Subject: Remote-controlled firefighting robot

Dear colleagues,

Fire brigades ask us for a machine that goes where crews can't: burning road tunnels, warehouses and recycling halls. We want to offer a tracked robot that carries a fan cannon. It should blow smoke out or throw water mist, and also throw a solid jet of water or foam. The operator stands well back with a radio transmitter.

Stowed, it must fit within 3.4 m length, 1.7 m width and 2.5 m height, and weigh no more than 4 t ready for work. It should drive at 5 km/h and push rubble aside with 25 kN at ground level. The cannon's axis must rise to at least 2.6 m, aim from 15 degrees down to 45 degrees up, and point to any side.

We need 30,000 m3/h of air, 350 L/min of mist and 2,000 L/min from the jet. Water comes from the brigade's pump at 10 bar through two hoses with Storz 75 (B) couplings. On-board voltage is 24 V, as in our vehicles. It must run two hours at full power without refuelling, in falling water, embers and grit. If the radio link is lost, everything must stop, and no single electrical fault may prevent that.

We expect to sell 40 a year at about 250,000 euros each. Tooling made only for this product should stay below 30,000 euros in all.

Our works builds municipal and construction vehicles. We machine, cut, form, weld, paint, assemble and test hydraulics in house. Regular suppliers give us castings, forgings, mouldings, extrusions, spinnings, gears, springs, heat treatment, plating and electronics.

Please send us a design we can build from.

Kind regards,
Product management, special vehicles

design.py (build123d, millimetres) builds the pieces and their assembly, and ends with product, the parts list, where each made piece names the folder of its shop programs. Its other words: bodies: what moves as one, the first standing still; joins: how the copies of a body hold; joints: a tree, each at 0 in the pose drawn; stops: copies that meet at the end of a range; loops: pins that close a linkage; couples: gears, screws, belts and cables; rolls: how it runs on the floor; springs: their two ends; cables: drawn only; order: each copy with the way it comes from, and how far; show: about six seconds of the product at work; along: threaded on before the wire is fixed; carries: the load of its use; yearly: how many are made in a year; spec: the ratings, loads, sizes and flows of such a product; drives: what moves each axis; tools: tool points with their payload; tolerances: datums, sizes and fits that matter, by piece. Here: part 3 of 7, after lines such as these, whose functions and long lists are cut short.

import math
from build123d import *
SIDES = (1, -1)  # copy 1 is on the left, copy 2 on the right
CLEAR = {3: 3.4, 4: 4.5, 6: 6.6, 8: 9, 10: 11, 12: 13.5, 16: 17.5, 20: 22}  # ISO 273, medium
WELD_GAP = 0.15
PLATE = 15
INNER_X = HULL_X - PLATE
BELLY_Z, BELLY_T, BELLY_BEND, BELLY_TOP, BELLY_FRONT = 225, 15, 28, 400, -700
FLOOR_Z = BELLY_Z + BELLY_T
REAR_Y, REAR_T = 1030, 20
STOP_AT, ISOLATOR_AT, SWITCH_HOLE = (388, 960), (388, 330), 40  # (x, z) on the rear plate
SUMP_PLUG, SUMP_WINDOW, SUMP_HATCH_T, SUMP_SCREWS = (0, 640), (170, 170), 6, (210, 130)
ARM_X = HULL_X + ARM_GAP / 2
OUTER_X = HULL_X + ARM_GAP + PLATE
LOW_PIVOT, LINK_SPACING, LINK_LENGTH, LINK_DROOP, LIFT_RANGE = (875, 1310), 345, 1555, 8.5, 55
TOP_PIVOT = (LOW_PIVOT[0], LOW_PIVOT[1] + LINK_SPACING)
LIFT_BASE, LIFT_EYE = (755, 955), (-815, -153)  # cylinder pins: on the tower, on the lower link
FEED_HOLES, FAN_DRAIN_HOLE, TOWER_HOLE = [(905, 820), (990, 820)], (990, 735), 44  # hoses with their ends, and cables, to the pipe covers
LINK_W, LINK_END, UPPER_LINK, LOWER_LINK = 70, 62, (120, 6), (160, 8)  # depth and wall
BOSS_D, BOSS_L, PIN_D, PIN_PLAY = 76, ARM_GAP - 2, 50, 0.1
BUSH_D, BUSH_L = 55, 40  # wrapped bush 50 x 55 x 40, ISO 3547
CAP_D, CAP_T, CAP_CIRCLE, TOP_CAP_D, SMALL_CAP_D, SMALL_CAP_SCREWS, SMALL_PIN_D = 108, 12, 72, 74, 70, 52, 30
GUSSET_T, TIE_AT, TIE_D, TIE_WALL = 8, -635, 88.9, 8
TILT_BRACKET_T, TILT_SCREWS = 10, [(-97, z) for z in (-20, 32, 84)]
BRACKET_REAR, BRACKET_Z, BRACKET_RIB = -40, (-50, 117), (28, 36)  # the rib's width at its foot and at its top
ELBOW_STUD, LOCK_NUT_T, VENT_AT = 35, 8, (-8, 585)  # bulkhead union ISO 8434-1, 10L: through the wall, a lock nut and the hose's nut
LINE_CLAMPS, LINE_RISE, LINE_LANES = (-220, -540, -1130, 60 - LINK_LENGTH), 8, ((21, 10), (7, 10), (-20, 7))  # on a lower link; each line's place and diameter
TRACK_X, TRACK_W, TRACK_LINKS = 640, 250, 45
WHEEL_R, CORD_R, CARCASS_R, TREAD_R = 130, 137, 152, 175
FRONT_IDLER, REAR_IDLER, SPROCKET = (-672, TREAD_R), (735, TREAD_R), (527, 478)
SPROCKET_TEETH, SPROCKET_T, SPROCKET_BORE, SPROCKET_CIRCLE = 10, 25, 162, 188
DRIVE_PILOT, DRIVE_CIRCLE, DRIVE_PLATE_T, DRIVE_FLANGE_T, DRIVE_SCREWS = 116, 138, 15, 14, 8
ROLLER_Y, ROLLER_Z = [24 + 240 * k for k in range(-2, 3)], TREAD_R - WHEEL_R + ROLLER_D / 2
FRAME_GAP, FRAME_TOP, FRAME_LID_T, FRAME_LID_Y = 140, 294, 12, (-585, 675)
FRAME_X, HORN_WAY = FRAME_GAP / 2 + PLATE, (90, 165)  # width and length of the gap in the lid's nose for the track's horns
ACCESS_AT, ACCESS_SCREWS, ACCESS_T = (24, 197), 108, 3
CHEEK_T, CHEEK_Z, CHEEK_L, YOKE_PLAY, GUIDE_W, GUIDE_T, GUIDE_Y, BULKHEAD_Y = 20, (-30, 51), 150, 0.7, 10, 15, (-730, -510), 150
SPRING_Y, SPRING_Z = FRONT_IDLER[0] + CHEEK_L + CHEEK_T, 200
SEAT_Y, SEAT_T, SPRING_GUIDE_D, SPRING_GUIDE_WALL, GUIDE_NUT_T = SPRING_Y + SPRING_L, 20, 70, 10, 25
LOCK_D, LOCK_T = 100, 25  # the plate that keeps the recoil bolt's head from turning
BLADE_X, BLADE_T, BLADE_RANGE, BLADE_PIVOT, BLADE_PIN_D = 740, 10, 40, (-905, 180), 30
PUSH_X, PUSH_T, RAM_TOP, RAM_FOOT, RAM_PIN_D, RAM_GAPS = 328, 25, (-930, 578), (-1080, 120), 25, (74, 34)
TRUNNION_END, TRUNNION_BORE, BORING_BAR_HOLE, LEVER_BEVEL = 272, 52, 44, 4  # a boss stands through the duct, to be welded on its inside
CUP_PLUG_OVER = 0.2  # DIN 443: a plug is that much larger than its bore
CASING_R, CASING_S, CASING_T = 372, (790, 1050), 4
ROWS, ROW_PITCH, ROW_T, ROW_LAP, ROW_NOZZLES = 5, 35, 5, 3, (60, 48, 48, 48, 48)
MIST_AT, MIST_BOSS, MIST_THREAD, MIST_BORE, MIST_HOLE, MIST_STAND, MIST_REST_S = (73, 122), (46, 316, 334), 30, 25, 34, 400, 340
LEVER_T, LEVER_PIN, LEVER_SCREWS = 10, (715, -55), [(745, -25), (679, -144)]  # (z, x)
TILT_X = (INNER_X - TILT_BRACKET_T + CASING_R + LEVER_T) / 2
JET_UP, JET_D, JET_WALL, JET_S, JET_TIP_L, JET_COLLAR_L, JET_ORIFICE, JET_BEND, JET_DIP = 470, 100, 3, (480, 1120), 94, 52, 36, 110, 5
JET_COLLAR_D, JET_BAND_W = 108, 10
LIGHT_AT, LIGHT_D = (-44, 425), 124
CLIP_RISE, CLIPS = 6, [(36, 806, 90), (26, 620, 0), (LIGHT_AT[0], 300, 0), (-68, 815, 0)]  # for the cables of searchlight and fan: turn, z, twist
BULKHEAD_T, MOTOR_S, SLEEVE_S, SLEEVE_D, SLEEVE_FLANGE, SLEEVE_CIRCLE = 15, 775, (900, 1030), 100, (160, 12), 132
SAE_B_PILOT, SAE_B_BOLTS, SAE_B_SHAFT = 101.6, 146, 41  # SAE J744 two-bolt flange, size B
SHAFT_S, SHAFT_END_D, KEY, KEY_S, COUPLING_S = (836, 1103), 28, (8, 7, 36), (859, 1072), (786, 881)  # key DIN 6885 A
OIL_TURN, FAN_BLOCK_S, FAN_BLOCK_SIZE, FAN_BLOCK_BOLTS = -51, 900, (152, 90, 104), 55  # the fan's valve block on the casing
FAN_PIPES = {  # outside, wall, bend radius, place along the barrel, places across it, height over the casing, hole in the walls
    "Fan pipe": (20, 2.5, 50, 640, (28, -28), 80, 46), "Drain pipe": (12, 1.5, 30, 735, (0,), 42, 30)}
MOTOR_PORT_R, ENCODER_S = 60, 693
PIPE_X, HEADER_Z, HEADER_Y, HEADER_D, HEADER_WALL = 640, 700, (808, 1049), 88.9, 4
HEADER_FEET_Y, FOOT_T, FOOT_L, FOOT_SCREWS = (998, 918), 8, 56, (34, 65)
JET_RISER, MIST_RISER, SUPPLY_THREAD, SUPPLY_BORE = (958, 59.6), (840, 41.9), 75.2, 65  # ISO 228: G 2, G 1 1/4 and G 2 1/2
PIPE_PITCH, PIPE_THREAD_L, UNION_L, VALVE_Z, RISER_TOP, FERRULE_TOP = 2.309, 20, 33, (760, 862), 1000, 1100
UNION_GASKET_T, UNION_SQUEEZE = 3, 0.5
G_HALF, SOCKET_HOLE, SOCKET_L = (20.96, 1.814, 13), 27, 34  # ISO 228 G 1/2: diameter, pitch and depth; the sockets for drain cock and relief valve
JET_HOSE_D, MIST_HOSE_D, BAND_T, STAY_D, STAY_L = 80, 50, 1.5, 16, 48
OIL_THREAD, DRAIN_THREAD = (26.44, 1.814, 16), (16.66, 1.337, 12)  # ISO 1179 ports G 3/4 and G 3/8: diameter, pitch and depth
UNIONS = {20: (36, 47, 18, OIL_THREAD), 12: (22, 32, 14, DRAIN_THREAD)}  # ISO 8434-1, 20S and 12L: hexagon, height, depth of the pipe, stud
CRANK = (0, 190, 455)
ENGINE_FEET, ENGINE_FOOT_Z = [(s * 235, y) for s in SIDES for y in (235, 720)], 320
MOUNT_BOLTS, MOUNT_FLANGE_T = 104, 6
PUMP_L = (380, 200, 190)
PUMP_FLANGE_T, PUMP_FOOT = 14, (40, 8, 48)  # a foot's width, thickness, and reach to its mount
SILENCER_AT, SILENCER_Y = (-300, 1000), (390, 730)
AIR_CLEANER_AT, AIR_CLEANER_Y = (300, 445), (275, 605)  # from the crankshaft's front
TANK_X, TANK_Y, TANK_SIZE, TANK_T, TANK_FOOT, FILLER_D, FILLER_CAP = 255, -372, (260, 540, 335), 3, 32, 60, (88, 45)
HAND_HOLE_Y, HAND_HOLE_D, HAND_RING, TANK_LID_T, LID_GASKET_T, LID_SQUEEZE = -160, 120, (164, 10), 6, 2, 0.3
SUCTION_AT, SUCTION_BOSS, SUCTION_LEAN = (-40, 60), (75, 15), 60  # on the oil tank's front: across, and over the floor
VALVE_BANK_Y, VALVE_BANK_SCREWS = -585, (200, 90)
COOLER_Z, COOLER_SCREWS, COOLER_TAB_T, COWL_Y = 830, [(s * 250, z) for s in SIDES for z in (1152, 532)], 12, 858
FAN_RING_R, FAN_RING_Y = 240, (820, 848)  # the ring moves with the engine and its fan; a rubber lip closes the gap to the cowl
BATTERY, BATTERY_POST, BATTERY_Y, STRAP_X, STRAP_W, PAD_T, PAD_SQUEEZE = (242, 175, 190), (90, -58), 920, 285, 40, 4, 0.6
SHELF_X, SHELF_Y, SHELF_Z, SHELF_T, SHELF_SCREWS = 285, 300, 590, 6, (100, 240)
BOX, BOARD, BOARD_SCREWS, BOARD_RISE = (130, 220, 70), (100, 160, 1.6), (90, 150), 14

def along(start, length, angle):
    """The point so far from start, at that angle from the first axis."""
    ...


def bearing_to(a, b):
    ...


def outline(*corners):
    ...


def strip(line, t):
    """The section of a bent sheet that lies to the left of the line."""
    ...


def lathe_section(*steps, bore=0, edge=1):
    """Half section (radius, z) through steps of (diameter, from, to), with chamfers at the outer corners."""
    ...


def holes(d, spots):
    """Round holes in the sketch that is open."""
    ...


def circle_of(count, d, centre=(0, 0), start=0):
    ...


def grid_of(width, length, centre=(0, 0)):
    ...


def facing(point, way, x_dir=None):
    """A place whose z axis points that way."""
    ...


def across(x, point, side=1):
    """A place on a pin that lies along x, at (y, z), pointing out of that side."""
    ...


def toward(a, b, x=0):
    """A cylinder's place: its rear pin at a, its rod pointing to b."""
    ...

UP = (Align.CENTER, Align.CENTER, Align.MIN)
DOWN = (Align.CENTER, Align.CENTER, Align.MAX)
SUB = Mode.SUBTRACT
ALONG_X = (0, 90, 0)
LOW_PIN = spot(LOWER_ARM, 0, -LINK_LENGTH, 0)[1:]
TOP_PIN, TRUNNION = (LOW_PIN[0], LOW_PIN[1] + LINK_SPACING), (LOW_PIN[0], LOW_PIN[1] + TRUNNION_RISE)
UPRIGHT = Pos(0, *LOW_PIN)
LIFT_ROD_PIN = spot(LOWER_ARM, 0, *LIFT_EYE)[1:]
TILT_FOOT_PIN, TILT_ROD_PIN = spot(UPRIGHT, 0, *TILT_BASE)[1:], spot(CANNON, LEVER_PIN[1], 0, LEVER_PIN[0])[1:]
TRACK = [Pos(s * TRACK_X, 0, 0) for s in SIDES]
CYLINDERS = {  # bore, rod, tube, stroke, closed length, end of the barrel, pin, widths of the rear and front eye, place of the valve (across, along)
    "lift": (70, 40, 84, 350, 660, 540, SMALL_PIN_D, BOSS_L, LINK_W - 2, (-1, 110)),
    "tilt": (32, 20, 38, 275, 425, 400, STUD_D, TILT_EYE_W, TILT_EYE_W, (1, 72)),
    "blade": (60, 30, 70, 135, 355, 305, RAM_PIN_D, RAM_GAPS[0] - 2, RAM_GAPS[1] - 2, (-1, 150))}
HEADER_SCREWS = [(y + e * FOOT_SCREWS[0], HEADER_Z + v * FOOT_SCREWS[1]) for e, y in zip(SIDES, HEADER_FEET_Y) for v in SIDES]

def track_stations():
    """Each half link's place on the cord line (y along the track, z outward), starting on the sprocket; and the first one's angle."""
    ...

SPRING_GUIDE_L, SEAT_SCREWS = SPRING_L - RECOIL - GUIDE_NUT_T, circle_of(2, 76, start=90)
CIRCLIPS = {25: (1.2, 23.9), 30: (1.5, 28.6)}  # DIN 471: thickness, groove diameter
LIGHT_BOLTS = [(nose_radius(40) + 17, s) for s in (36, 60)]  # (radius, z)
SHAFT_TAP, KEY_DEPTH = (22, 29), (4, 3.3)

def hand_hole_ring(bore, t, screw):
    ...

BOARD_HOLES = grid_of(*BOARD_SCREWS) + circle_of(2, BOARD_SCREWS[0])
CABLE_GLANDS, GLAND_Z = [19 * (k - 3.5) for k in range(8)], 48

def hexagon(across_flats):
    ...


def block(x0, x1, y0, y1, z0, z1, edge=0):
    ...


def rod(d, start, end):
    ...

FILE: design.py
def make_trunnion_bush():
    ring = make_ring(PIN_D, BUSH_D, BUSH_L)
    with BuildPart() as part:
        add(ring)
        add(rod(6, (0, 0, BUSH_L / 2), (BUSH_D, 0, BUSH_L / 2)), mode=SUB)
    return part.part


def make_cup_plug():  # it keeps the mist out of a trunnion's bush
    r = (TRUNNION_BORE + CUP_PLUG_OVER) / 2 - 2
    with BuildPart() as part:
        with BuildSketch(Plane.XZ):
            add(strip([(0, 12), (r, 12, 2), (r, 0)], 2))
        revolve(axis=Axis.Z)
    return part.part


def make_lip_seal(shaft, outside, width):
    lip, r, back = shaft / 2, outside / 2, 0.75 * width
    with BuildPart() as part:
        with BuildSketch(Plane.XZ):
            add(outline((lip + 1, 0), (r, 0), (r, width), (r - 3, width), (r - 3, 2), (lip + 3, 2), (lip + 3, back), (lip, back), (lip, 1)))
        revolve(axis=Axis.Z)
    return part.part


def make_line_clamp():
    with BuildPart() as part:
        add(block(-29, 29, -10, 10, 0, 2 * LINE_RISE, 1))
        add([rod(d, (x, -10, LINE_RISE), (x, 10, LINE_RISE)) for x, d in LINE_LANES], mode=SUB)
    return part.part


def make_cable_clip():
    with BuildPart() as part:
        add([block(-12, 12, -12, 12, 0, 2), block(-5, 5, -7, 7, 0, 2 * CLIP_RISE, 1)])
        add(rod(7, (-5, 0, CLIP_RISE), (5, 0, CLIP_RISE)), mode=SUB)
    return part.part


def make_ring(bore, outside, length, edge=0.5):
    with BuildPart() as part:
        with BuildSketch(Plane.XZ):
            add(lathe_section((outside, 0, length), bore=bore, edge=edge))
        revolve(axis=Axis.Z)
    return part.part


def make_bearing_ring(bearing, outer):
    bore, outside, width = bearing
    race = bore + 0.32 * (outside - bore)
    return make_ring(race + 0.1, outside, width, 0.3) if outer else make_ring(bore, race, width, 0)


def make_circlip(d):
    thick, groove = CIRCLIPS[d]
    with BuildPart() as part:
        with BuildSketch():
            Circle(groove / 2 + 0.09 * d + 0.8)
            Circle(groove / 2, mode=SUB)
            Rectangle(0.14 * d, d, align=(Align.CENTER, Align.MAX), mode=SUB)
        extrude(amount=thick)
    return part.part


def make_clevis_pin(d, grip):
    thick, groove = CIRCLIPS[d]
    z = -grip - 0.5
    with BuildPart() as part:
        with BuildSketch(Plane.XZ):
            add(lathe_section((d, z - thick - 4, 0), (d + 8, 0, 5), (9, 5, 8), (6, 8, 14), edge=0.5))
            add(lathe_section((d + 8, z - thick - 0.1, z), bore=groove, edge=0), mode=SUB)
        revolve(axis=Axis.Z)
    return part.part


def make_key():
    with BuildPart() as part:
        with BuildSketch(Plane.YZ):
            SlotOverall(KEY[2], KEY[0], rotation=90)
        extrude(amount=KEY[1])
    return part.part


def piston_start(kind):
    return 0.9 * CYLINDERS[kind][6] + 14


def valve_face(kind):
    """The middle of the outer face of a cylinder's holding valve."""
    tube, (side, z) = CYLINDERS[kind][2], CYLINDERS[kind][9]
    return (0, side * (tube / 2 + 0.3 * tube + 10), z)


RAM_PORT_AT, RAM_PORT_X, RAM_PIPES = (4, 156), (40, -95), [(42, 63), (-56, 275)]  # on the blade's cylinder: the hose ports, and (x, z) of each pipe's elbow


def make_cylinder_barrel(kind):
    bore, d, tube, stroke, _, end, pin, width, _, (side, z) = CYLINDERS[kind]
    eye, pipe, eye_w = 0.9 * pin, side * (tube / 2 + 9), 30 if kind == "blade" else width
    with BuildPart() as part:
        with BuildSketch(Plane.XZ):
            add(lathe_section((tube, eye + 4, end), edge=2))
        revolve(axis=Axis.Z)
        Cylinder(eye, eye_w, rotation=ALONG_X)
        add(block(-min(eye_w, tube) / 2 + 2, min(eye_w, tube) / 2 - 2, -0.6 * eye, 0.6 * eye, 0, eye + 6))
        add(block(-0.35 * tube, 0.35 * tube, *sorted((side * 0.3 * tube, valve_face(kind)[1])), z - 28, z + 28, 2))
        if kind == "blade":
            Cylinder(pin / 2 + 4, width, rotation=ALONG_X)
            add([block(-20, 20, 22, 36, 45, end - 1, 2), block(-7, 7, 15, 39, 12, end + 1, 2)])  # the guard against rubble, and its rib
            for x, elbow in RAM_PIPES:
                add([rod(20, (0, 0, elbow), (1.3 * x, 0, elbow)), rod(12, (x, 0, elbow), (x, -30, z)), rod(18, (0, -30, z), (1.2 * x, -30, z))])
            add([rod(18, *[(x, *RAM_PORT_AT) for x in (RAM_PORT_X[0], RAM_PORT_X[1] - 10)]),
                 rod(16, *[(RAM_PORT_X[1], RAM_PORT_AT[0] - y, RAM_PORT_AT[1]) for y in (0, 20)])])
        else:
            add([rod(9, (0, pipe, z), (0, pipe, end - 24)), rod(16, (0, 0, end - 24), (0, pipe + side * 8, end - 24))])
        if kind == "lift":
            add(rod(14, valve_face(kind), (0, valve_face(kind)[1] - 20, z)))  # the holding valve's cartridge
        add(rod(bore, (0, 0, piston_start(kind)), (0, 0, piston_start(kind) + 0.6 * bore + stroke)), mode=SUB)
        add(rod(d + 0.1, (0, 0, end - stroke / 2 - 150), (0, 0, end)), mode=SUB)
        Cylinder(pin / 2 + 0.05, width, rotation=ALONG_X, mode=SUB)
    return part.part


def make_cylinder_rod(kind):
    bore, d, _, _, closed, _, pin, _, width, _ = CYLINDERS[kind]
    start, eye = piston_start(kind), 0.9 * pin
    with BuildPart() as part:
        with BuildSketch(Plane.XZ):
            add(lathe_section((bore - 0.1, start, start + 0.6 * bore), (d, start + 0.6 * bore, closed - eye), (d - 2, closed - eye, closed - pin / 2 - 1),
                              edge=0))
        revolve(axis=Axis.Z)
        with Locations((0, 0, closed)):
            Cylinder(eye, width, rotation=ALONG_X)
            Cylinder(pin / 2 + 0.05, width, rotation=ALONG_X, mode=SUB)
    return part.part


DRIVE_X = TRACK_X - FRAME_X + DRIVE_PLATE_T  # the face that a final drive is screwed to
DRIVE_SEAT, DRIVE_END, DRIVE_MOTOR_L = TRACK_X + SPROCKET_T / 2 - DRIVE_X, 172, 150
CASE_HOLES = circle_of(DRIVE_SCREWS, DRIVE_CIRCLE, start=22.5)


def drive_spindle(play):
    return lathe_section((100 + play, 30, 120 - play), (120 + play, 120 - play, 150 + play), edge=0)


def make_drive_case():
    with BuildPart() as part:
        with BuildSketch(Plane.XZ):
            add(lathe_section((DRIVE_PILOT - 0.05, -DRIVE_MOTOR_L, 0), (SPROCKET_BORE - 2, 0, 30), edge=2))
            add(drive_spindle(0))
        revolve(axis=Axis.Z)
        with BuildSketch():
            add(holes(10, CASE_HOLES))
        extrude(amount=25, mode=SUB)
    return part.part


def make_drive_hub():
    flange = DRIVE_SEAT + DRIVE_FLANGE_T
    with BuildPart() as part:
        with BuildSketch(Plane.XZ):
            add(lathe_section((SPROCKET_BORE - 0.05, 30.2, DRIVE_SEAT), (210, DRIVE_SEAT, flange), (164, flange, DRIVE_END), edge=2))
            add(drive_spindle(0.1), mode=SUB)
        revolve(axis=Axis.Z)
        with BuildSketch(Plane.XY.offset(DRIVE_SEAT)):
            add(holes(CLEAR[10], circle_of(SPROCKET_TEETH, SPROCKET_CIRCLE)))
        extrude(amount=DRIVE_FLANGE_T, mode=SUB)
        with BuildSketch(Plane.XY.offset(DRIVE_END)):
            Circle(74)
            Circle(71, mode=SUB)
            add(holes(9, circle_of(16, 126)))
            add(holes(16, [(0, 0)]))
        extrude(amount=-3, mode=SUB)
    return part.part


ADJUSTER_Y = SEAT_Y + SEAT_T + LOCK_T
ADJUSTER_L = BULKHEAD_Y - ADJUSTER_Y


def make_track_adjuster():  # its barrel, with the grease valve, stands still on the bulkhead
    with BuildPart() as part:
        with BuildSketch(Plane.XZ):
            add(lathe_section((LOCK_D, 0, 10), (54, 10, 28), (40, 28, 63), (60, 63, ADJUSTER_L), (20, ADJUSTER_L, ADJUSTER_L + 38)))
        revolve(axis=Axis.Z)
        valve = ACCESS_AT[0] - ADJUSTER_Y
        add(rod(14, (-50, 0, valve), (50, 0, valve)))
        Cylinder(19, 12, align=UP, mode=SUB)
        with BuildSketch():
            add(holes(CLEAR[8], SEAT_SCREWS))
        extrude(amount=10, mode=SUB)
    return part.part


SAE_B_HOLES = circle_of(2, SAE_B_BOLTS)
FOOT_HOLES = [(x, y - CRANK[1], ENGINE_FOOT_Z - CRANK[2]) for x, y in ENGINE_FEET]


def sae_flange():
    return outline((0, -66, 58), (SAE_B_BOLTS / 2 + 24, 0, 14), (0, 66, 58), (-SAE_B_BOLTS / 2 - 24, 0, 14))


def sae_socket(place):
    """The pilot bore, shaft socket and two M12 holes of a pump pad."""
    cuts = [rod(SAE_B_PILOT, (0, 0, 0), (0, 0, -10)), rod(22.2, (0, 0, 0), (0, 0, -44)), *[rod(12, (*p, 0), (*p, -22)) for p in SAE_B_HOLES]]
    return [place * cut for cut in cuts]


def make_pump(length, half_height, pad=False, fittings=()):  # z runs from the flange to the far end
    with BuildPart() as part:
        with BuildSketch():
            add(sae_flange())
            add(holes(CLEAR[12], SAE_B_HOLES), mode=SUB)
        extrude(amount=PUMP_FLANGE_T)
        add(rod(SAE_B_PILOT - 0.05, (0, 0, -9), (0, 0, 0)))
        add(block(-52, 52, -half_height, half_height, PUMP_FLANGE_T, length, 12))
        add(block(-30, 30, 0, half_height + 22, length / 2 - 25, length - 26, 3))
        add([rod(22.2, (0, 0, -SAE_B_SHAFT), (0, 0, 0)), *fittings])
        if pad:
            with BuildSketch(Plane.XY.offset(length)):
                add(sae_flange())
            extrude(amount=-24)
            add(sae_socket(Pos(0, 0, length)), mode=SUB)
    return part.part


PIPE_PORTS = [(UNIONS[d][3], v, s, rise) for d, _, _, s, lanes, rise, _ in FAN_PIPES.values() for v in lanes]
MOTOR_TAPS = [(port, (v, MOTOR_PORT_R, MOTOR_S - s), (v, MOTOR_PORT_R - port[2], MOTOR_S - s)) for port, v, s, _ in PIPE_PORTS]


def make_fan_motor():  # z runs from the flange to the far end, and its ports look along y
    with BuildPart() as part:
        with BuildSketch():
            add(sae_flange())
            add(holes(CLEAR[12], SAE_B_HOLES), mode=SUB)
        extrude(amount=PUMP_FLANGE_T)
        add([rod(SAE_B_PILOT - 0.05, (0, 0, -9), (0, 0, 0)), block(-52, 52, -56, MOTOR_PORT_R, PUMP_FLANGE_T, 175, 5)])
        add(rod(18, *[(0, MOTOR_PORT_R + rise, MOTOR_S - ENCODER_S) for rise in (0, 20)]))
        add([rod(26.1, (0, 0, -9), (0, 0, 30)), rod(40.1, (0, 0, 29.9), (0, 0, 60.1))], mode=SUB)
        add([rod(port[0], *ends) for port, *ends in MOTOR_TAPS], mode=SUB)
    return part.part


SUCTION_D, SUCTION_BEND, SUCTION_REACH, SUCTION_TAIL = 42, 80, 105, 45  # hose DN32, and the swept elbow on the gear pump's end
CHARGE_AT, CHARGE_OUT, CHARGE_BRANCH, FILTER_Z = (85, 52), 105, (109, 14), 200  # (x, y) in the pumps' frame, and places along them
FAN_PORTS, FAN_PORT_Z, FAN_PORT_DROP = (-26, 26), 100, 105


def make_fan_pump():
    elbows = [part for x in FAN_PORTS for part in (rod(38, (x, -60, FAN_PORT_Z), (x, -FAN_PORT_DROP - 19, FAN_PORT_Z)),
                                                   rod(34, (x, -FAN_PORT_DROP, FAN_PORT_Z), (x, -FAN_PORT_DROP, FAN_PORT_Z - 70)))]
    return make_pump(PUMP_L[1], 70, True, elbows)


SUCTION_THREAD = (MIST_RISER[1], PIPE_PITCH, PIPE_THREAD_L)  # ISO 228 G 1 1/4
SUCTION_TAP = (SUCTION_THREAD, (0, 0, PUMP_L[2]), (0, 0, PUMP_L[2] - PIPE_THREAD_L))


def make_gear_pump():
    x, y = CHARGE_AT
    body = make_pump(PUMP_L[2], 55, False, [block(40, x + 17, y - 30, y + 17, CHARGE_OUT, CHARGE_OUT + 36, 3)])
    with BuildPart() as part:
        add(body)
        add(rod(SUCTION_THREAD[0], *SUCTION_TAP[1:]), mode=SUB)
    return part.part


def make_suction_elbow():
    neck = SUCTION_REACH - SUCTION_BEND
    with BuildPart() as part:
        with BuildSketch(Plane.XY.offset(neck)):
            Circle(SUCTION_D / 2)
        revolve(axis=Axis((-SUCTION_BEND, 0, neck), (0, -1, 0)), revolution_arc=90)
        with BuildSketch():
            add(hexagon(55))
        extrude(amount=neck)
        add([rod(SUCTION_THREAD[0], (0, 0, -PIPE_THREAD_L), (0, 0, 0)),
             rod(SUCTION_D + 4, *[(-SUCTION_BEND - x, 0, SUCTION_REACH) for x in (0, SUCTION_TAIL)])])
    return part.part


def make_charge_filter():  # its head sits on the travel pump's side, and its cartridge spins off downward, under the deck
    with BuildPart() as part:
        add(block(52, 165, 0, 72, FILTER_Z - 45, FILTER_Z + 45, 3))
        add(rod(96, (115, 0, FILTER_Z), (115, -130, FILTER_Z)))
    return part.part


def make_pipe_union(d):  # body, cutting ring and nut
    flats, height, depth, (stud_d, _, stud_l) = UNIONS[d]
    with BuildPart() as part:
        with BuildSketch(Plane.XZ):
            add(lathe_section((stud_d, -stud_l, 0), (flats - 6, 0, height - 2), edge=0.5))
        revolve(axis=Axis.Z)
        for z0, z1 in ((2, 0.3 * height), (height / 2, height)):
            with BuildSketch(Plane.XY.offset(z0)):
                add(hexagon(flats))
            extrude(amount=z1 - z0)
        add([rod(d, (0, 0, height - depth), (0, 0, height)), rod(0.75 * d, (0, 0, -stud_l), (0, 0, height))], mode=SUB)
    return part.part


def make_motor_shaft():
    with BuildPart() as part:
        with BuildSketch(Plane.XZ):
            shoulder = MOTOR_S - COUPLING_S[0]  # the coupling's hub lies between it and the spider
            add(lathe_section((22.2, -SAE_B_SHAFT, shoulder), (26, shoulder, 30), (40, 30, 60), edge=0))
        revolve(axis=Axis.Z)
    return part.part


def make_engine():
    with BuildPart() as part:
        add(rod(400, (0, 0, 0), (0, 90, 0)))  # SAE 4 flywheel housing
        add(block(-125, 125, 85, 590, -115, 300, 15))
        add(block(-105, 105, 130, 560, -195, -100, 20))
        add(block(-115, 115, 100, 580, 290, 410, 8))
        add(block(-80, 80, 115, 565, 400, 465, 20))
        add(block(110, 190, 130, 550, 320, 390, 15))  # inlet manifold
        add(block(-180, -110, 130, 550, 320, 380, 15))  # exhaust manifold
        add(rod(140, (-170, 280, 410), (-170, 400, 410)))  # turbocharger
        add(rod(85, (165, 85, 20), (165, 290, 20)))  # starter
        add(rod(110, (-158, 440, 170), (-158, 590, 170)))  # alternator
        add(block(120, 160, 330, 480, 130, 260, 5))  # engine controller
        add([rod(d, (-120, y, 50), (-215, y, 50)) for d, y in ((93, 330), (76, 210))])  # oil and fuel filter
        with BuildSketch(Plane((SUMP_PLUG[0], SUMP_PLUG[1] - CRANK[1], -195))):  # drain plug
            add(hexagon(24))
        extrude(amount=-10)
        add(rod(150, (0, 580, 0), (0, 625, 0)))
        add(rod(110, (0, 570, COOLER_Z - CRANK[2]), (0, 625, COOLER_Z - CRANK[2])))
        for x, y, z in FOOT_HOLES:
            add(block(*sorted((x * 0.4, x * 1.15)), y - 40, y + 40, z, z + 15))
            add(block(*sorted((x * 0.4, x * 0.75)), y - 40, y + 40, z, z + 70))
            add(rod(CLEAR[12], (x, y, z), (x, y, z + 15)), mode=SUB)
        add(sae_socket(facing((0, 0, 0), (0, -1, 0))), mode=SUB)
    return part.part


def make_engine_fan():
    with BuildPart() as part:
        Cylinder(75, 40, align=UP)
        with PolarLocations(148, 7), Locations(Location((0, 0, 20), (22, 0, 0))):
            Box(164, 90, 3)
    return part.part


def make_fan_ring():  # on three stays from the engine
    y0, y1, z = FAN_RING_Y[0] - CRANK[1], FAN_RING_Y[1] - CRANK[1], COOLER_Z - CRANK[2]
    with BuildPart() as part:
        with BuildSketch(Plane.XZ.offset(-y0)):
            with Locations((0, z)):
                Circle(FAN_RING_R + 6)
                Circle(FAN_RING_R, mode=SUB)
        extrude(amount=y0 - y1)
        for turn in (205, 270, 335):
            with Locations(Pos(0, 0, z) * Rot(0, -turn, 0)):
                add([block(120, FAN_RING_R + 6, 590, 596, -12, 12), block(FAN_RING_R, FAN_RING_R + 6, 590, y0 + 2, -12, 12)])
    return part.part


def make_fan_ring_lip():
    return make_ring(2 * FAN_RING_R, 2 * FAN_RING_R + 12, COWL_Y - FAN_RING_Y[1] + 0.4, 0)


def make_air_cleaner():  # its lid looks forward, into 310 mm of room for its 280 mm element
    (x, z), (front, rear) = AIR_CLEANER_AT, AIR_CLEANER_Y
    with BuildPart() as part:
        add([rod(170, (x, front, z), (x, rear, z)), rod(180, (x, front, z), (x, front + 30, z))])
        add([block(190, x, y - 20, y + 20, 340, z - 60) for y in (330, 500)])
        add([rod(60, (x, rear - 90, z), (150, rear - 90, z)), rod(66, (150, rear - 90, 390), (150, rear - 90, z + 36))])
    return part.part


def make_silencer():  # in a heat jacket
    x, z = SILENCER_AT[0], SILENCER_AT[1] - CRANK[2]
    with BuildPart() as part:
        add(rod(160, *[(x, y - CRANK[1], z) for y in SILENCER_Y]))
        add(rod(56, (-240, 340, 410), (x, 340, 410)))
        add(block(x - 30, x + 40, 305, 375, 380, z - 35, 10))
    return part.part


MOUNT_HEIGHT, MOUNT_CORE = ENGINE_FOOT_Z - FLOOR_Z, [(66, 6, 56), (32, 56, 68)]


def make_mount_bell():  # it holds the rubber all round, and is the snubber: the engine moves 3 mm at most on a mount
    with BuildPart() as part:
        with BuildSketch():
            SlotOverall(MOUNT_BOLTS + 26, 76, rotation=90)
            add(holes(CLEAR[10], circle_of(2, MOUNT_BOLTS, start=90)), mode=SUB)
        extrude(amount=MOUNT_FLANGE_T)
        with BuildSketch(Plane.XZ):
            add(lathe_section((74, MOUNT_FLANGE_T, 65), edge=0))
            add(lathe_section(MOUNT_CORE[0], (MOUNT_CORE[1][0] + 6, *MOUNT_CORE[1][1:]), edge=0), mode=SUB)
        revolve(axis=Axis.Z)
    return part.part


def make_mount_core():
    with BuildPart() as part:
        with BuildSketch(Plane.XZ):
            add(lathe_section(*MOUNT_CORE, (70, MOUNT_CORE[1][2], MOUNT_HEIGHT), edge=0))
        revolve(axis=Axis.Z)
        add(rod(12, (0, 0, MOUNT_HEIGHT), (0, 0, MOUNT_HEIGHT - 22)), mode=SUB)
    return part.part


def make_valve_bank():
    with BuildPart() as part:
        with BuildSketch():
            Rectangle(230, 120)
            add(holes(CLEAR[10], grid_of(*VALVE_BANK_SCREWS)), mode=SUB)
        extrude(amount=10)
        for x in (-66, -33, 0, 33, 66):
            add(block(x - 16, x + 16, -60, 60, 5, 130, 2))
        for x in (-33, 0, 33):
            add([rod(30, (x, -55, z), (x, -120, z)) for z in (50, 95)])
    return part.part


COOLER_TAPS = [[(x, y, z - COOLER_Z) for y in (0, -COOLER_TAB_T)] for x, z in COOLER_SCREWS]


def make_cooler():  # it is bolted from outside, and lifts straight up past the fan
    front, core = COWL_Y - REAR_Y, -115
    with BuildPart() as part:
        add(block(-310, 310, front, -5, -280, 280, 8))
        add([rod(2 * FAN_RING_R - 8, (0, front, 0), (0, core, 0)), block(-300, 300, front + 3, core, -270, 270)], mode=SUB)
        with Locations((0, core, 0)), GridLocations(22, 0, 26, 1):
            Box(6, 8, 460, mode=SUB)
        for (x, _, z), tip in COOLER_TAPS:
            add(block(x - 25, x + 25, -COOLER_TAB_T, 0, *sorted((math.copysign(260, z), z + math.copysign(16, z)))))
            add(rod(10, (x, 0, z), tip), mode=SUB)
    return part.part


def make_battery():
    w, l, h = BATTERY[0] / 2, BATTERY[1] / 2, BATTERY[2]
    with BuildPart() as part:
        add(block(-w, w, -l, l, 0, h, 3))
        add([rod(18, *[(s * BATTERY_POST[0], BATTERY_POST[1], z) for z in (h, h + 18)]) for s in SIDES])
    return part.part


def make_terminal_fuse():  # clamp, fuse and cover, on the plus post
    with BuildPart() as part:
        add(block(-15, 50, -15, 15, 2, 30, 3))
        Cylinder(9, 18, align=UP, mode=SUB)
    return part.part


BATTERY_LANES, BATTERY_CLAMP_Y = [(-7, 3, 12), (7, 3, 12), (0, -9, 7)], 935  # (x, z) from the isolator's hole, and diameter


def make_battery_clamp():
    with BuildPart() as part:
        add(block(-22, INNER_X - BELLY_T - ISOLATOR_AT[0], -12, 12, -20, 17))
        add([rod(d, (x, -12, z), (x, 12, z)) for x, z, d in BATTERY_LANES], mode=SUB)
    return part.part


def make_battery_pad():
    with BuildPart() as part:
        Box(2 * BATTERY[0] - 10, STRAP_W, PAD_T, align=DOWN)
    return part.part


def make_grommet(hole, wall, bore=None):
    lip = hole + min(8, hole // 4)
    with BuildPart() as part:
        with BuildSketch(Plane.XZ):
            add(lathe_section((lip, -wall - 3, -wall), (hole, -wall, 0), (lip, 0, 3), bore=bore or hole - 6, edge=0.8))
        revolve(axis=Axis.Z)
    return part.part


LID_SCREWS = grid_of(BOX[0] - 14, BOX[1] - 14)


def box_foot():
    return outline(*[(*p, 6) for p in (grid_of(BOX[0], SHELF_SCREWS[1] + 20)[k] for k in (0, 1, 3, 2))])


def make_control_box():
    with BuildPart() as part:
        with BuildSketch():
            add(box_foot())
            add(holes(CLEAR[6], grid_of(*SHELF_SCREWS)), mode=SUB)
        extrude(amount=4)
        with BuildSketch():
            RectangleRounded(*BOX[:2], 6)
            RectangleRounded(BOX[0] - 6, BOX[1] - 6, 3, mode=SUB)
            add(holes(12, LID_SCREWS))
        extrude(amount=BOX[2])
        with BuildSketch():
            add(holes(7, BOARD_HOLES))
        extrude(amount=BOARD_RISE)
        add([rod(17, (1 - BOX[0] / 2, y, GLAND_Z), (-22 - BOX[0] / 2, y, GLAND_Z)) for y in CABLE_GLANDS])
        add([rod(10, (4 - BOX[0] / 2, y, GLAND_Z), (-22 - BOX[0] / 2, y, GLAND_Z)) for y in CABLE_GLANDS], mode=SUB)
        add([rod(3, (*p, BOARD_RISE), (*p, BOARD_RISE - 9)) for p in BOARD_HOLES], mode=SUB)
        add([rod(4, (*p, BOX[2]), (*p, BOX[2] - 12)) for p in LID_SCREWS], mode=SUB)
    return part.part


def make_control_box_lid():
    with BuildPart() as part:
        with BuildSketch():
            RectangleRounded(*BOX[:2], 6)
            add(holes(CLEAR[4], LID_SCREWS), mode=SUB)
        extrude(amount=4)
    return part.part


def make_radio_receiver():
    with BuildPart() as part:
        with BuildSketch():
            add(box_foot())
            add(holes(CLEAR[6], grid_of(*SHELF_SCREWS)), mode=SUB)
        extrude(amount=4)
        add(block(-60, 60, -105, 105, 2, 75, 6))
        add([rod(17, (55, y, GLAND_Z), (80, y, GLAND_Z)) for y in CABLE_GLANDS])
    return part.part


def make_switch_box():
    with BuildPart() as part:
        with BuildSketch():
            RectangleRounded(40, 100, 8)
            add(holes(CLEAR[6], [(0, -42), (0, 42)]), mode=SUB)
        extrude(amount=4)
        add(block(-34, 34, -34, 34, 0, 52, 4))
        Cylinder(14.5, 62, align=UP)
        Cylinder(SWITCH_HOLE / 2 + 5, 4, align=UP, mode=SUB)  # room for the grommet's lip
    return part.part


def make_stop_button_head():
    with BuildPart() as part:
        with BuildSketch(Plane.XZ):
            add(outline((0, 62), (9, 62), (9, 72), (20, 72, 1.5), (20, 90, 10), (0, 90)))
        revolve(axis=Axis.Z)
    return part.part


def make_isolator_handle():
    with BuildPart() as part:
        add(block(-30, 30, -7, 7, 62, 86, 3))
    return part.part


LONG_STUD = PLATE + 3  # it reaches through a plate, so that no lead rubs on the hole's edge


def make_stud_unit(stud, *steps, edge=2, length=12):
    """A round fitting, lamp or sensor on a threaded stud."""
    with BuildPart() as part:
        with BuildSketch(Plane.XZ):
            add(lathe_section((stud, -length, 0), *steps, edge=edge))
        revolve(axis=Axis.Z)
    return part.part


def make_mist_nozzle(*head):
    with BuildPart() as part:
        with BuildSketch(Plane.XZ):
            add(lathe_section((10, -ROW_T - 2, 0), *head, bore=1.4, edge=0))
        revolve(axis=Axis.Z)
    return part.part


def make_lens(d, z0, z1, edge):
    with BuildPart() as part:
        with BuildSketch(Plane.XZ):
            add(outline((0, z0), (d / 2, z0), (d / 2, z1, edge), (0, z1)))
        revolve(axis=Axis.Z)
    return part.part


LAMP_SIDE = 33


def make_warning_lamp():
    foot, dome = make_stud_unit(16, (88, 0, 8)), make_lens(78, 6, 50, 20)
    with BuildPart() as part:
        add([foot, dome])
        add(block(LAMP_SIDE, 50, -50, 50, 8, 60), mode=SUB)
    return part.part


BEACON_LENS = (66, 22, 74)  # diameter, from, to

def make_beacon():
    d, z0, z1 = BEACON_LENS
    foot, cap = make_stud_unit(20, (d + 6, 0, z0), length=LONG_STUD), make_lens(d + 6, z1, z1 + 8, 6)
    with BuildPart() as part:
        add([foot, cap])
        with BuildSketch(Plane.XY.offset(z0 - 2)):  # two bars guard the lens and carry the cap
            Circle(d / 2 + 2)
            Circle(d / 2, mode=SUB)
            Rectangle(2 * d, 22, rotation=-45, mode=Mode.INTERSECT)
        extrude(amount=z1 - z0 + 3)
    return part.part


def make_aerial():
    foot = make_stud_unit(20, (52, 0, 30), length=LONG_STUD)
    with BuildPart() as part:
        add(foot)
        add(block(-13, 13, -13, 13, 25, 138, 2))
    return part.part


def make_cable_gland():
    body = make_stud_unit(20, (28, 0, 6), (22, 6, 16), edge=1, length=LONG_STUD)
    with BuildPart() as part:
        add(body)
        Cylinder(5, 60, mode=SUB)
    return part.part


ELBOW_RISE = 24


def make_bulkhead_elbow():
    with BuildPart() as part:
        with BuildSketch(Plane.XZ):
            add(lathe_section((16, -ELBOW_STUD, 0), (22, 0, 8), (17, 8, ELBOW_RISE + 9)))
        revolve(axis=Axis.Z)
        add(rod(15, (0, 0, ELBOW_RISE), (-24, 0, ELBOW_RISE)))
    return part.part


LIGHT_TAPS = [[(r - LIGHT_AT[1], y, s) for y in (0, -14)] for r, s in LIGHT_BOLTS]


def make_searchlight():
    with BuildPart() as part:
        with BuildSketch(Plane.XZ):
            add(outline((0, -4), (18, -4, 6), (24, 4), (48, 4), (48, -10), (LIGHT_D / 2 - 4, -10, 3), (LIGHT_D / 2 - 4, 14), (50, 22), (50, 160, 15), (0, 160)))
        revolve(axis=Axis.Z)
        add(block(LIGHT_BOLTS[0][0] - LIGHT_AT[1] - 12, -40, -14, 0, LIGHT_BOLTS[0][1] - 12, LIGHT_BOLTS[1][1] + 12))
        add([rod(8, *ends) for ends in LIGHT_TAPS], mode=SUB)
    return part.part


COUPLING_TAP = [(-r, 0, KEY_S[0] - COUPLING_S[0]) for r in (33, 13)]


def make_fan_coupling():
    length = COUPLING_S[1] - COUPLING_S[0]
    with BuildPart() as part:
        with BuildSketch(Plane.XZ):
            add(lathe_section((65, 0, 38), (56, 38, 48), (65, 48, length), bore=22.2))
        revolve(axis=Axis.Z)
        with BuildSketch(Plane.XY.offset(length)):
            Circle(SHAFT_END_D / 2)
            Rectangle(SHAFT_END_D / 2 + KEY_DEPTH[1], KEY[0], align=(Align.MIN, Align.CENTER))
        extrude(amount=SHAFT_S[0] - COUPLING_S[1], mode=SUB)
        add(rod(8, *COUPLING_TAP), mode=SUB)
    return part.part


BLOCK_FRONT, BLOCK_TOP = FAN_BLOCK_SIZE[0] / 2, FAN_BLOCK_SIZE[2]
BLOCK_TAPS = [(port, (BLOCK_FRONT, v, rise), (BLOCK_FRONT - port[2], v, rise)) for port, v, _, rise in PIPE_PORTS]
HOSE_SWIVELS = [Pos(x, -FAN_BLOCK_SIZE[1] / 2, BLOCK_TOP) * Rot(90 + OIL_TURN, 0, 0) for x in (36, -36)]  # they lie along the tilt axis
HOSE_SWIVEL_L, CUFF_L, DRAIN_PORT, DRAIN_LANE = 110, 25, (36, 26), 32


def make_fan_valve_block():
    w = FAN_BLOCK_SIZE[1] / 2
    with BuildPart() as part:
        add([block(-BLOCK_FRONT, BLOCK_FRONT, -16, 16, 0, 8), block(-BLOCK_FRONT, BLOCK_FRONT, -w - 2, w + 2, 4, BLOCK_TOP, 2)])
        for place, sheath in zip(HOSE_SWIVELS, (JET_HOSE_D, MIST_HOSE_D)):
            add([place * rod(d, (0, 0, z0), (0, 0, z1))
                 for d, z0, z1 in ((46, -30, 30), (36, 30, HOSE_SWIVEL_L), (sheath + 2, HOSE_SWIVEL_L - CUFF_L, HOSE_SWIVEL_L))])
        add(rod(22, (*DRAIN_PORT, BLOCK_TOP), (*DRAIN_PORT, BLOCK_TOP + 4)))
        add([rod(CLEAR[8], (s * FAN_BLOCK_BOLTS, 0, 0), (s * FAN_BLOCK_BOLTS, 0, BLOCK_TOP + 1)) for s in SIDES], mode=SUB)
        add([rod(port[0], *ends) for port, *ends in BLOCK_TAPS], mode=SUB)
    return part.part


def make_weld_elbow(d, wall, bend):
    with BuildPart() as part:
        with BuildSketch():
            Circle(d / 2)
            Circle(d / 2 - wall, mode=SUB)
        revolve(axis=Axis((bend, 0, 0), (0, 1, 0)), revolution_arc=90)
    return part.part


def make_jet_band():
    r = JET_COLLAR_D / 2
    ring = make_ring(JET_COLLAR_D, JET_COLLAR_D + 2 * BAND_T, JET_BAND_W, 0)
    with BuildPart() as part:
        add(ring)
        add([block(r + 1, r + 9, -9, 9, 0, JET_BAND_W, 1), rod(7, (r + 5, -13, JET_BAND_W / 2), (r + 5, 13, JET_BAND_W / 2))])
    return part.part


SWIVEL_L, SWIVEL_FACE, SWIVEL_THREAD, SWIVEL_BORE = 195, 40, 87.88, 70  # ISO 228 G 3
SWIVEL_RACE = [(84, 80, 105), (96, 105, 125), (84, 125, 150)]


def octagon(across_flats):
    return outline(*circle_of(8, across_flats / math.cos(math.pi / 8), start=22.5))


def make_jet_union():
    with BuildPart() as part:
        with BuildSketch(Plane.XZ):
            add(outline((JET_D / 2 - JET_WALL, 0), (JET_D / 2 + 1.5, 0), (JET_D / 2 + 1.5, SWIVEL_FACE), (SWIVEL_THREAD / 2, SWIVEL_FACE),
                        (SWIVEL_THREAD / 2, SWIVEL_FACE + PIPE_THREAD_L), (SWIVEL_BORE / 2, SWIVEL_FACE + PIPE_THREAD_L), (SWIVEL_BORE / 2, SWIVEL_FACE)))
        revolve(axis=Axis.Z)
        with BuildSketch(Plane.XY.offset(12)):
            add(octagon(116))
            Circle(JET_D / 2, mode=SUB)
        extrude(amount=SWIVEL_FACE - 12)
    return part.part


def make_swivel_body():
    end = SWIVEL_RACE[-1][2]
    with BuildPart() as part:
        with BuildSketch(Plane.XZ):
            add(lathe_section((104, SWIVEL_FACE, SWIVEL_FACE + 8), (110, SWIVEL_FACE + 8, 125), (114, 125, end), bore=SWIVEL_BORE))
            add(lathe_section(*[(d + 0.2, z0 - 0.1, z1 + 0.1) for d, z0, z1 in SWIVEL_RACE[1:2]], edge=0), mode=SUB)
            add(lathe_section((SWIVEL_RACE[0][0] + 0.2, SWIVEL_RACE[0][1] - 0.1, end), edge=0), mode=SUB)
            add(lathe_section((SWIVEL_THREAD, SWIVEL_FACE, SWIVEL_FACE + PIPE_THREAD_L), edge=0), mode=SUB)
        revolve(axis=Axis.Z)
    return part.part


def make_swivel_rotor():  # it stays with the hose while the cannon tilts
    end, collar = SWIVEL_RACE[-1][2], SWIVEL_L - 26
    with BuildPart() as part:
        with BuildSketch(Plane.XZ):
            add(lathe_section(*SWIVEL_RACE, (SWIVEL_RACE[0][0], end, end + 0.5), (112, end + 0.5, collar), (126, collar, SWIVEL_L), bore=SWIVEL_BORE, edge=0))
        revolve(axis=Axis.Z)
        chamfer(part.edges().group_by(Axis.Z)[-1].sort_by(SortBy.RADIUS)[-1], 2)
        with BuildSketch(Plane.XY.offset(SWIVEL_L)):
            add(holes(6, circle_of(4, 104, start=45)))  # for the pin spanner
        extrude(amount=-6, mode=SUB)
    return part.part


MIST_END = MIST_AT[1] - MIST_REST_S - 14  # x of the hose's end on the mist elbow


def make_mist_elbow():
    top = MIST_STAND - MIST_BOSS[2]
    with BuildPart() as part:
        with BuildSketch(Plane.XY.offset(top - 36)):
            Circle(15)
        revolve(axis=Axis((-36, 0, top - 36), (0, -1, 0)), revolution_arc=90)
        add(rod(MIST_THREAD, (0, 0, -16), (0, 0, top - 36)))
        with BuildSketch(Plane.XY.offset(15)):
            add(hexagon(41))
        extrude(amount=top - 51)
        add([rod(d, (x0, 0, top), (x1, 0, top)) for d, x0, x1 in ((30, -36, -100), (42, -140, -165), (MIST_HOSE_D + 2, -165, MIST_END))])
        for flats, x0, x1 in ((60, -100, -140), (MIST_HOSE_D + 4, MIST_END + 22, MIST_END + 2)):  # the strainer's nut, and the hose's
            with BuildSketch(Plane((x0, 0, top), (0, 1, 0), (-1, 0, 0))):
                add(octagon(flats))
            extrude(amount=x0 - x1)
        with BuildSketch(Plane.XY.offset(top - 36)):
            Circle(MIST_BORE / 2)
        revolve(axis=Axis((-36, 0, top - 36), (0, -1, 0)), revolution_arc=90, mode=SUB)
        add([rod(MIST_BORE, (0, 0, -16), (0, 0, top - 36)), rod(MIST_BORE, (-36, 0, top), (MIST_END, 0, top))], mode=SUB)
    return part.part


def make_water_valve(d, body, reach):  # the actuator stands out along y
    h = VALVE_Z[1] - VALVE_Z[0]
    with BuildPart() as part:
        with BuildSketch(Plane.XZ):
            add(lathe_section((d - 0.4, PIPE_THREAD_L + UNION_GASKET_T - UNION_SQUEEZE, UNION_L - 5), (d - 4, UNION_L - 5, UNION_L + 1), (body, UNION_L + 1, h - 22), (d + 14, h - 22, h),
                              bore=round(d) - 10, edge=0))
        revolve(axis=Axis.Z)
        add(block(-26, 30, *sorted((math.copysign(d / 2, reach), reach)), UNION_L + 4, 90, 4))
        add(rod(d, (0, 0, h - PIPE_THREAD_L), (0, 0, h)), mode=SUB)
    return part.part


def make_union_nut(d):  # it draws a valve down on its nipple, so that the valve needn't turn
    with BuildPart() as part:
        with BuildSketch():
            add(hexagon(round(d) + 10))
            Circle((d - 3.6) / 2, mode=SUB)
        extrude(amount=UNION_L)
        Cylinder(d / 2, UNION_L - 5, align=UP, mode=SUB)
    return part.part


def make_union_gasket(d):
    return make_ring(round(d) - 10, round(d) - 3, UNION_GASKET_T, 0)


def make_weld_socket():
    return make_ring(G_HALF[0], SOCKET_HOLE - 2 * WELD_GAP, SOCKET_L)


def make_drain_cock():  # at the lowest line of the water pipes; it is opened after every use
    with BuildPart() as part:
        with BuildSketch(Plane.XZ):
            add(lathe_section((G_HALF[0], -G_HALF[2], 0), (25, 0, 14), (30, 14, 38), (24, 38, 48)))
        revolve(axis=Axis.Z)
        with BuildSketch():
            add(hexagon(27))
        extrude(amount=12)
        add([rod(10, (0, 0, 26), (0, 26, 26)), block(-20, 20, 24, 32, 21, 31, 2)])
        add([rod(10, (0, 0, -G_HALF[2]), (0, 0, 21)), rod(10, (0, 0, 31), (0, 0, 48))], mode=SUB)
    return part.part


def make_relief_valve():  # it lets out shut-in water that warms up
    with BuildPart() as part:
        with BuildSketch(Plane.XZ):
            add(lathe_section((G_HALF[0], -G_HALF[2], 0), (25, 0, 14), (32, 14, 44), (26, 44, 80)))
        revolve(axis=Axis.Z)
        with BuildSketch():
            add(hexagon(27))
        extrude(amount=12)
        add(rod(24, (0, 0, 29), (30, 0, 29)))
        add([rod(10, (0, 0, -G_HALF[2]), (0, 0, 14)), rod(16, (0, 0, 29), (30, 0, 29))], mode=SUB)
    return part.part


def make_hose_coupling(d, hose, nut):
    length = FERRULE_TOP - RISER_TOP + PIPE_THREAD_L
    with BuildPart() as part:
        with BuildSketch(Plane.XZ):
            add(lathe_section((d + 8, 0, 24), (d + 2, 24, length - 22), (hose + 2, length - 22, length)))
        revolve(axis=Axis.Z)
        for flats, z0, z1 in ((round(d) + 12, 1, 23), (nut, 40, 58)):
            with BuildSketch(Plane.XY.offset(z0)):
                add(octagon(flats))
            extrude(amount=z1 - z0)
        Cylinder(round(d) / 2 - 5, length, align=UP, mode=SUB)
        Cylinder(d / 2, PIPE_THREAD_L, align=UP, mode=SUB)
    return part.part


def make_supply_coupling():  # Storz 75 (B), DIN 14308; its flap stands open and is not drawn
    with BuildPart() as part:
        with BuildSketch(Plane.XZ):
            add(lathe_section((92, 0, 44), (120, 44, 66), bore=SUPPLY_BORE, edge=2))
        revolve(axis=Axis.Z)
        add([block(s * 48 - 5, s * 48 + 5, -12, 12, 60, 76, 1) for s in SIDES])
        Cylinder(SUPPLY_THREAD / 2, PIPE_THREAD_L, align=UP, mode=SUB)
    return part.part


OIL_TAPS = [  # up to the two sheaths and the drain hose in the larger one, and through the tower to the hull's three hoses
    *[(port, *[(x, y, VALVE_Z[1] - z) for z in (0, port[2])])
      for port, x, y in ((OIL_THREAD, -PIPE_X, JET_RISER[0]), (OIL_THREAD, -PIPE_X, MIST_RISER[0]), (DRAIN_THREAD, -PIPE_X, 905))],
    *[(port, *[(-OUTER_X - x, *at) for x in (0, port[2])]) for port, at in zip((OIL_THREAD, OIL_THREAD, DRAIN_THREAD), (*FEED_HOLES, FAN_DRAIN_HOLE))]]


def make_oil_hose_end(sheath):  # stud, 24 degree cone union, crimped ferrule, and the cuff that holds the hose's sheath
    top = FERRULE_TOP - VALVE_Z[1]
    with BuildPart() as part:
        with BuildSketch(Plane.XZ):
            add(lathe_section((OIL_THREAD[0], -OIL_THREAD[2], 0), (32, 0, top - 110), (42, top - 110, top - 30), (sheath + 2, top - 30, top)))
        revolve(axis=Axis.Z)
        for flats, z0, z1 in ((41, 3, 20), (46, 30, 56)):
            with BuildSketch(Plane.XY.offset(z0)):
                add(hexagon(flats))
            extrude(amount=z1 - z0)
        add(rod(18, (0, 0, -OIL_THREAD[2]), (0, 0, top)), mode=SUB)
    return part.part


def make_plain_hose_end(port, hose, flats, length):  # stud, 24 degree cone union and crimped ferrule
    with BuildPart() as part:
        with BuildSketch(Plane.XZ):
            add(lathe_section((port[0], -port[2], 0), (flats - 6, 0, length / 2), (hose + 6, length / 2, length), edge=0.5))
        revolve(axis=Axis.Z)
        for z0, z1 in ((2, 0.15 * length), (0.22 * length, 0.45 * length)):
            with BuildSketch(Plane.XY.offset(z0)):
                add(hexagon(flats))
            extrude(amount=z1 - z0)
        add(rod(0.55 * hose, (0, 0, -port[2]), (0, 0, length)), mode=SUB)
    return part.part


def make_fan_line_block():
    with BuildPart() as part:
        add(block(-OUTER_X - FOOT_T, -OUTER_X, 865, 1050, 615, 795))
        add(block(-PIPE_X - 25, -OUTER_X, 815, 1025, 788, VALVE_Z[1]))
        add(block(-OUTER_X - 40, -OUTER_X, FAN_DRAIN_HOLE[0] - 20, FAN_DRAIN_HOLE[0] + 20, FAN_DRAIN_HOLE[1] - 20, 795))
        add([rod(CLEAR[10], (-OUTER_X, *p), (-OUTER_X - FOOT_T, *p)) for p in HEADER_SCREWS], mode=SUB)
        add([rod(port[0], *ends) for port, *ends in OIL_TAPS], mode=SUB)
    return part.part


HOSE_PITCH = (JET_HOSE_D + MIST_HOSE_D) / 2 + 3


def make_hose_band():
    with BuildPart() as part:
        with BuildSketch():
            for mode, more in ((Mode.ADD, BAND_T + 0.5), (SUB, 0.5)):
                add(holes(JET_HOSE_D + 2 * more, [(0, 0)]), mode=mode)
                add(holes(MIST_HOSE_D + 2 * more, [(HOSE_PITCH, 0)]), mode=mode)
        extrude(amount=8, both=True)
    return part.part


def make_filler_cap():  # sealed and flush with the deck; its lever folds up, and the tank breathes under the deck
    d, top = FILLER_CAP
    with BuildPart() as part:
        with BuildSketch(Plane.XZ):
            add(lathe_section((FILLER_D - 0.3, -15, 0), (FILLER_D + 10, 0, 20), (d, 20, top)))
        revolve(axis=Axis.Z)
        add(rod(d - 16, (0, 0, top - 12), (0, 0, top)), mode=SUB)
        add([block(-14, 14, -30, -18, top - 12, top - 1, 1), block(-14, 14, -30, 16, top - 5, top - 1, 1)])  # lever
        add([rod(10, (0, 0, 12), (0, 60, 12)), rod(18, (0, 50, 12), (0, 70, 12))])  # breather
    return part.part


TANK_PORT_Z, FILTER_PORT = 17, (60, 85)  # the return filter's port: its bearing and reach


def make_tank_port():
    with BuildPart() as part:
        with BuildSketch(Plane.XZ):
            add(lathe_section((25, -300, -6), (39.7, -6, 0), (52, 0, 33)))
        revolve(axis=Axis.Z)
        add(rod(28, (0, 0, TANK_PORT_Z), (0, 45, TANK_PORT_Z)))
    return part.part


def make_return_filter():  # its element lifts out under the cap
    flange, port_z = hand_hole_ring(0, TANK_LID_T, CLEAR[8]), TANK_PORT_Z - LID_GASKET_T + LID_SQUEEZE
    with BuildPart() as part:
        with BuildSketch(Plane.XZ):
            add(lathe_section((30, -260, -190), (90, -190, 0), (104, 0, 24), (110, 24, 33), edge=2))
        revolve(axis=Axis.Z)
        add([flange, rod(26, (0, 0, port_z), (*along((0, 0), *FILTER_PORT[::-1]), port_z))])
    return part.part


def make_screw_plug():
    with BuildPart() as part:
        with BuildSketch(Plane.XZ):
            add(lathe_section((G_HALF[0], -G_HALF[2], 0), (26, 0, 5), edge=0.5))
        revolve(axis=Axis.Z)
        with BuildSketch(Plane.XY.offset(5)):
            add(hexagon(10))
        extrude(amount=-8, mode=SUB)
    return part.part


STRAINER_THREAD, STRAINER_RISE, STRAINER_TAIL = (JET_RISER[1], PIPE_PITCH, SUCTION_BOSS[1]), 34, 70  # ISO 228 G 2


def make_suction_strainer():
    with BuildPart() as part:
        with BuildSketch(Plane.XZ):
            add(lathe_section((54, -110, -STRAINER_THREAD[2]), (STRAINER_THREAD[0], -STRAINER_THREAD[2], 0), (50, 0, STRAINER_RISE + 25)))
        revolve(axis=Axis.Z)
        with BuildSketch():
            add(hexagon(65))
        extrude(amount=9)
        add(rod(SUCTION_D + 4, (0, 0, STRAINER_RISE), (STRAINER_TAIL, 0, STRAINER_RISE)))
    return part.part


# Places

def both(x, y=0, z=0):
    return [Pos(s * x, y, z) for s in SIDES]


def caps(pins, spots):
    return [across(OUTER_X + CAP_T, along(pin, math.hypot(*p), bearing_to((0, 0), p)), s) for s in SIDES for pin in pins for p in spots]


def wheel_rings(centres, length):
    """Both ends of each wheel, pointing inward."""
    return [t * facing((e * length / 2, *c), (-e, 0, 0)) for t in TRACK for c in centres for e in SIDES]


def band_place(centre, run, to_small, side):
    mirror_x = lambda v: (side * v[0], *v[1:])
    run, to_small = Vector(mirror_x(run)).normalized(), Vector(mirror_x(to_small))
    return facing(mirror_x(centre), run, to_small - run * to_small.dot(run))


ROLLERS, IDLERS = [(y, ROLLER_Z) for y in ROLLER_Y], [FRONT_IDLER, REAR_IDLER]
CHEEK_X = FRAME_GAP / 2 - CHEEK_T / 2
CHEEKS = [p for t in TRACK for p in [*[t * Pos(e * (CHEEK_X - YOKE_PLAY), *FRONT_IDLER) for e in SIDES],
                                     *[t * Pos(e * CHEEK_X, *REAR_IDLER) * Rot(0, 0, 180) for e in SIDES]]]
GUIDES = [t * Pos(s * e * (FRAME_GAP - GUIDE_W) / 2, GUIDE_Y[0], TREAD_R + z + v * (GUIDE_T / 2 + 0.3)) for s, t in zip(SIDES, TRACK) for e in SIDES
          for v, z in zip(SIDES, CHEEK_Z[::-1])]
DRIVES = [across(DRIVE_X, SPROCKET, s) for s in SIDES]
HUBS = [place * Rot(0, 0, s * track_stations()[1]) for s, place in zip(SIDES, DRIVES)]
ADJUSTERS = [t * facing((0, ADJUSTER_Y, SPRING_Z), (0, 1, 0)) for t in TRACK]
BOLT_LOCKS = [a * Pos(0, 0, -LOCK_T) for a in ADJUSTERS]
LIFT_RAMS = [toward(LIFT_BASE, LIFT_ROD_PIN, s * ARM_X) for s in SIDES]
TILT_RAMS = [toward(TILT_FOOT_PIN, TILT_ROD_PIN, s * TILT_X) for s in SIDES]
BLADE_RAM = toward(RAM_TOP, RAM_FOOT)
OUT = {kind: math.dist(a, b) - CYLINDERS[kind][4]
       for kind, a, b in (("lift", LIFT_BASE, LIFT_ROD_PIN), ("tilt", TILT_FOOT_PIN, TILT_ROD_PIN), ("blade", RAM_TOP, RAM_FOOT))}
BOSSES = [(s, end) for s in SIDES for end in (TOP_PIVOT, TOP_PIN, LOW_PIVOT, LOW_PIN)]
STUDS = [p for s in SIDES for p in (facing((s * (INNER_X - TILT_BRACKET_T), *TILT_FOOT_PIN), (-s, 0, 0)), across(CASING_R + LEVER_T, TILT_ROD_PIN, s))]
BRACKET_RIBS = [UPRIGHT * Pos(s * (INNER_X - TILT_BRACKET_T), BRACKET_REAR - TILT_BRACKET_T / 2, 0) * Rot(0, 0, 90 - 90 * s) for s in SIDES]
ROD_GRIP, PUSH_GRIP, RAM_GRIPS = LINK_W + 2 * GUSSET_T, PUSH_T + 2 + 2 * PLATE, [gap + 2 * PLATE for gap in RAM_GAPS]
ROD_PINS = [across(ARM_X + ROD_GRIP / 2, LIFT_ROD_PIN, s) for s in SIDES]
PUSH_PINS = [across(PUSH_X + PUSH_GRIP / 2, BLADE_PIVOT, s) for s in SIDES]
RAM_PINS = [across(grip / 2, pin) for grip, pin in zip(RAM_GRIPS, (RAM_TOP, RAM_FOOT))]
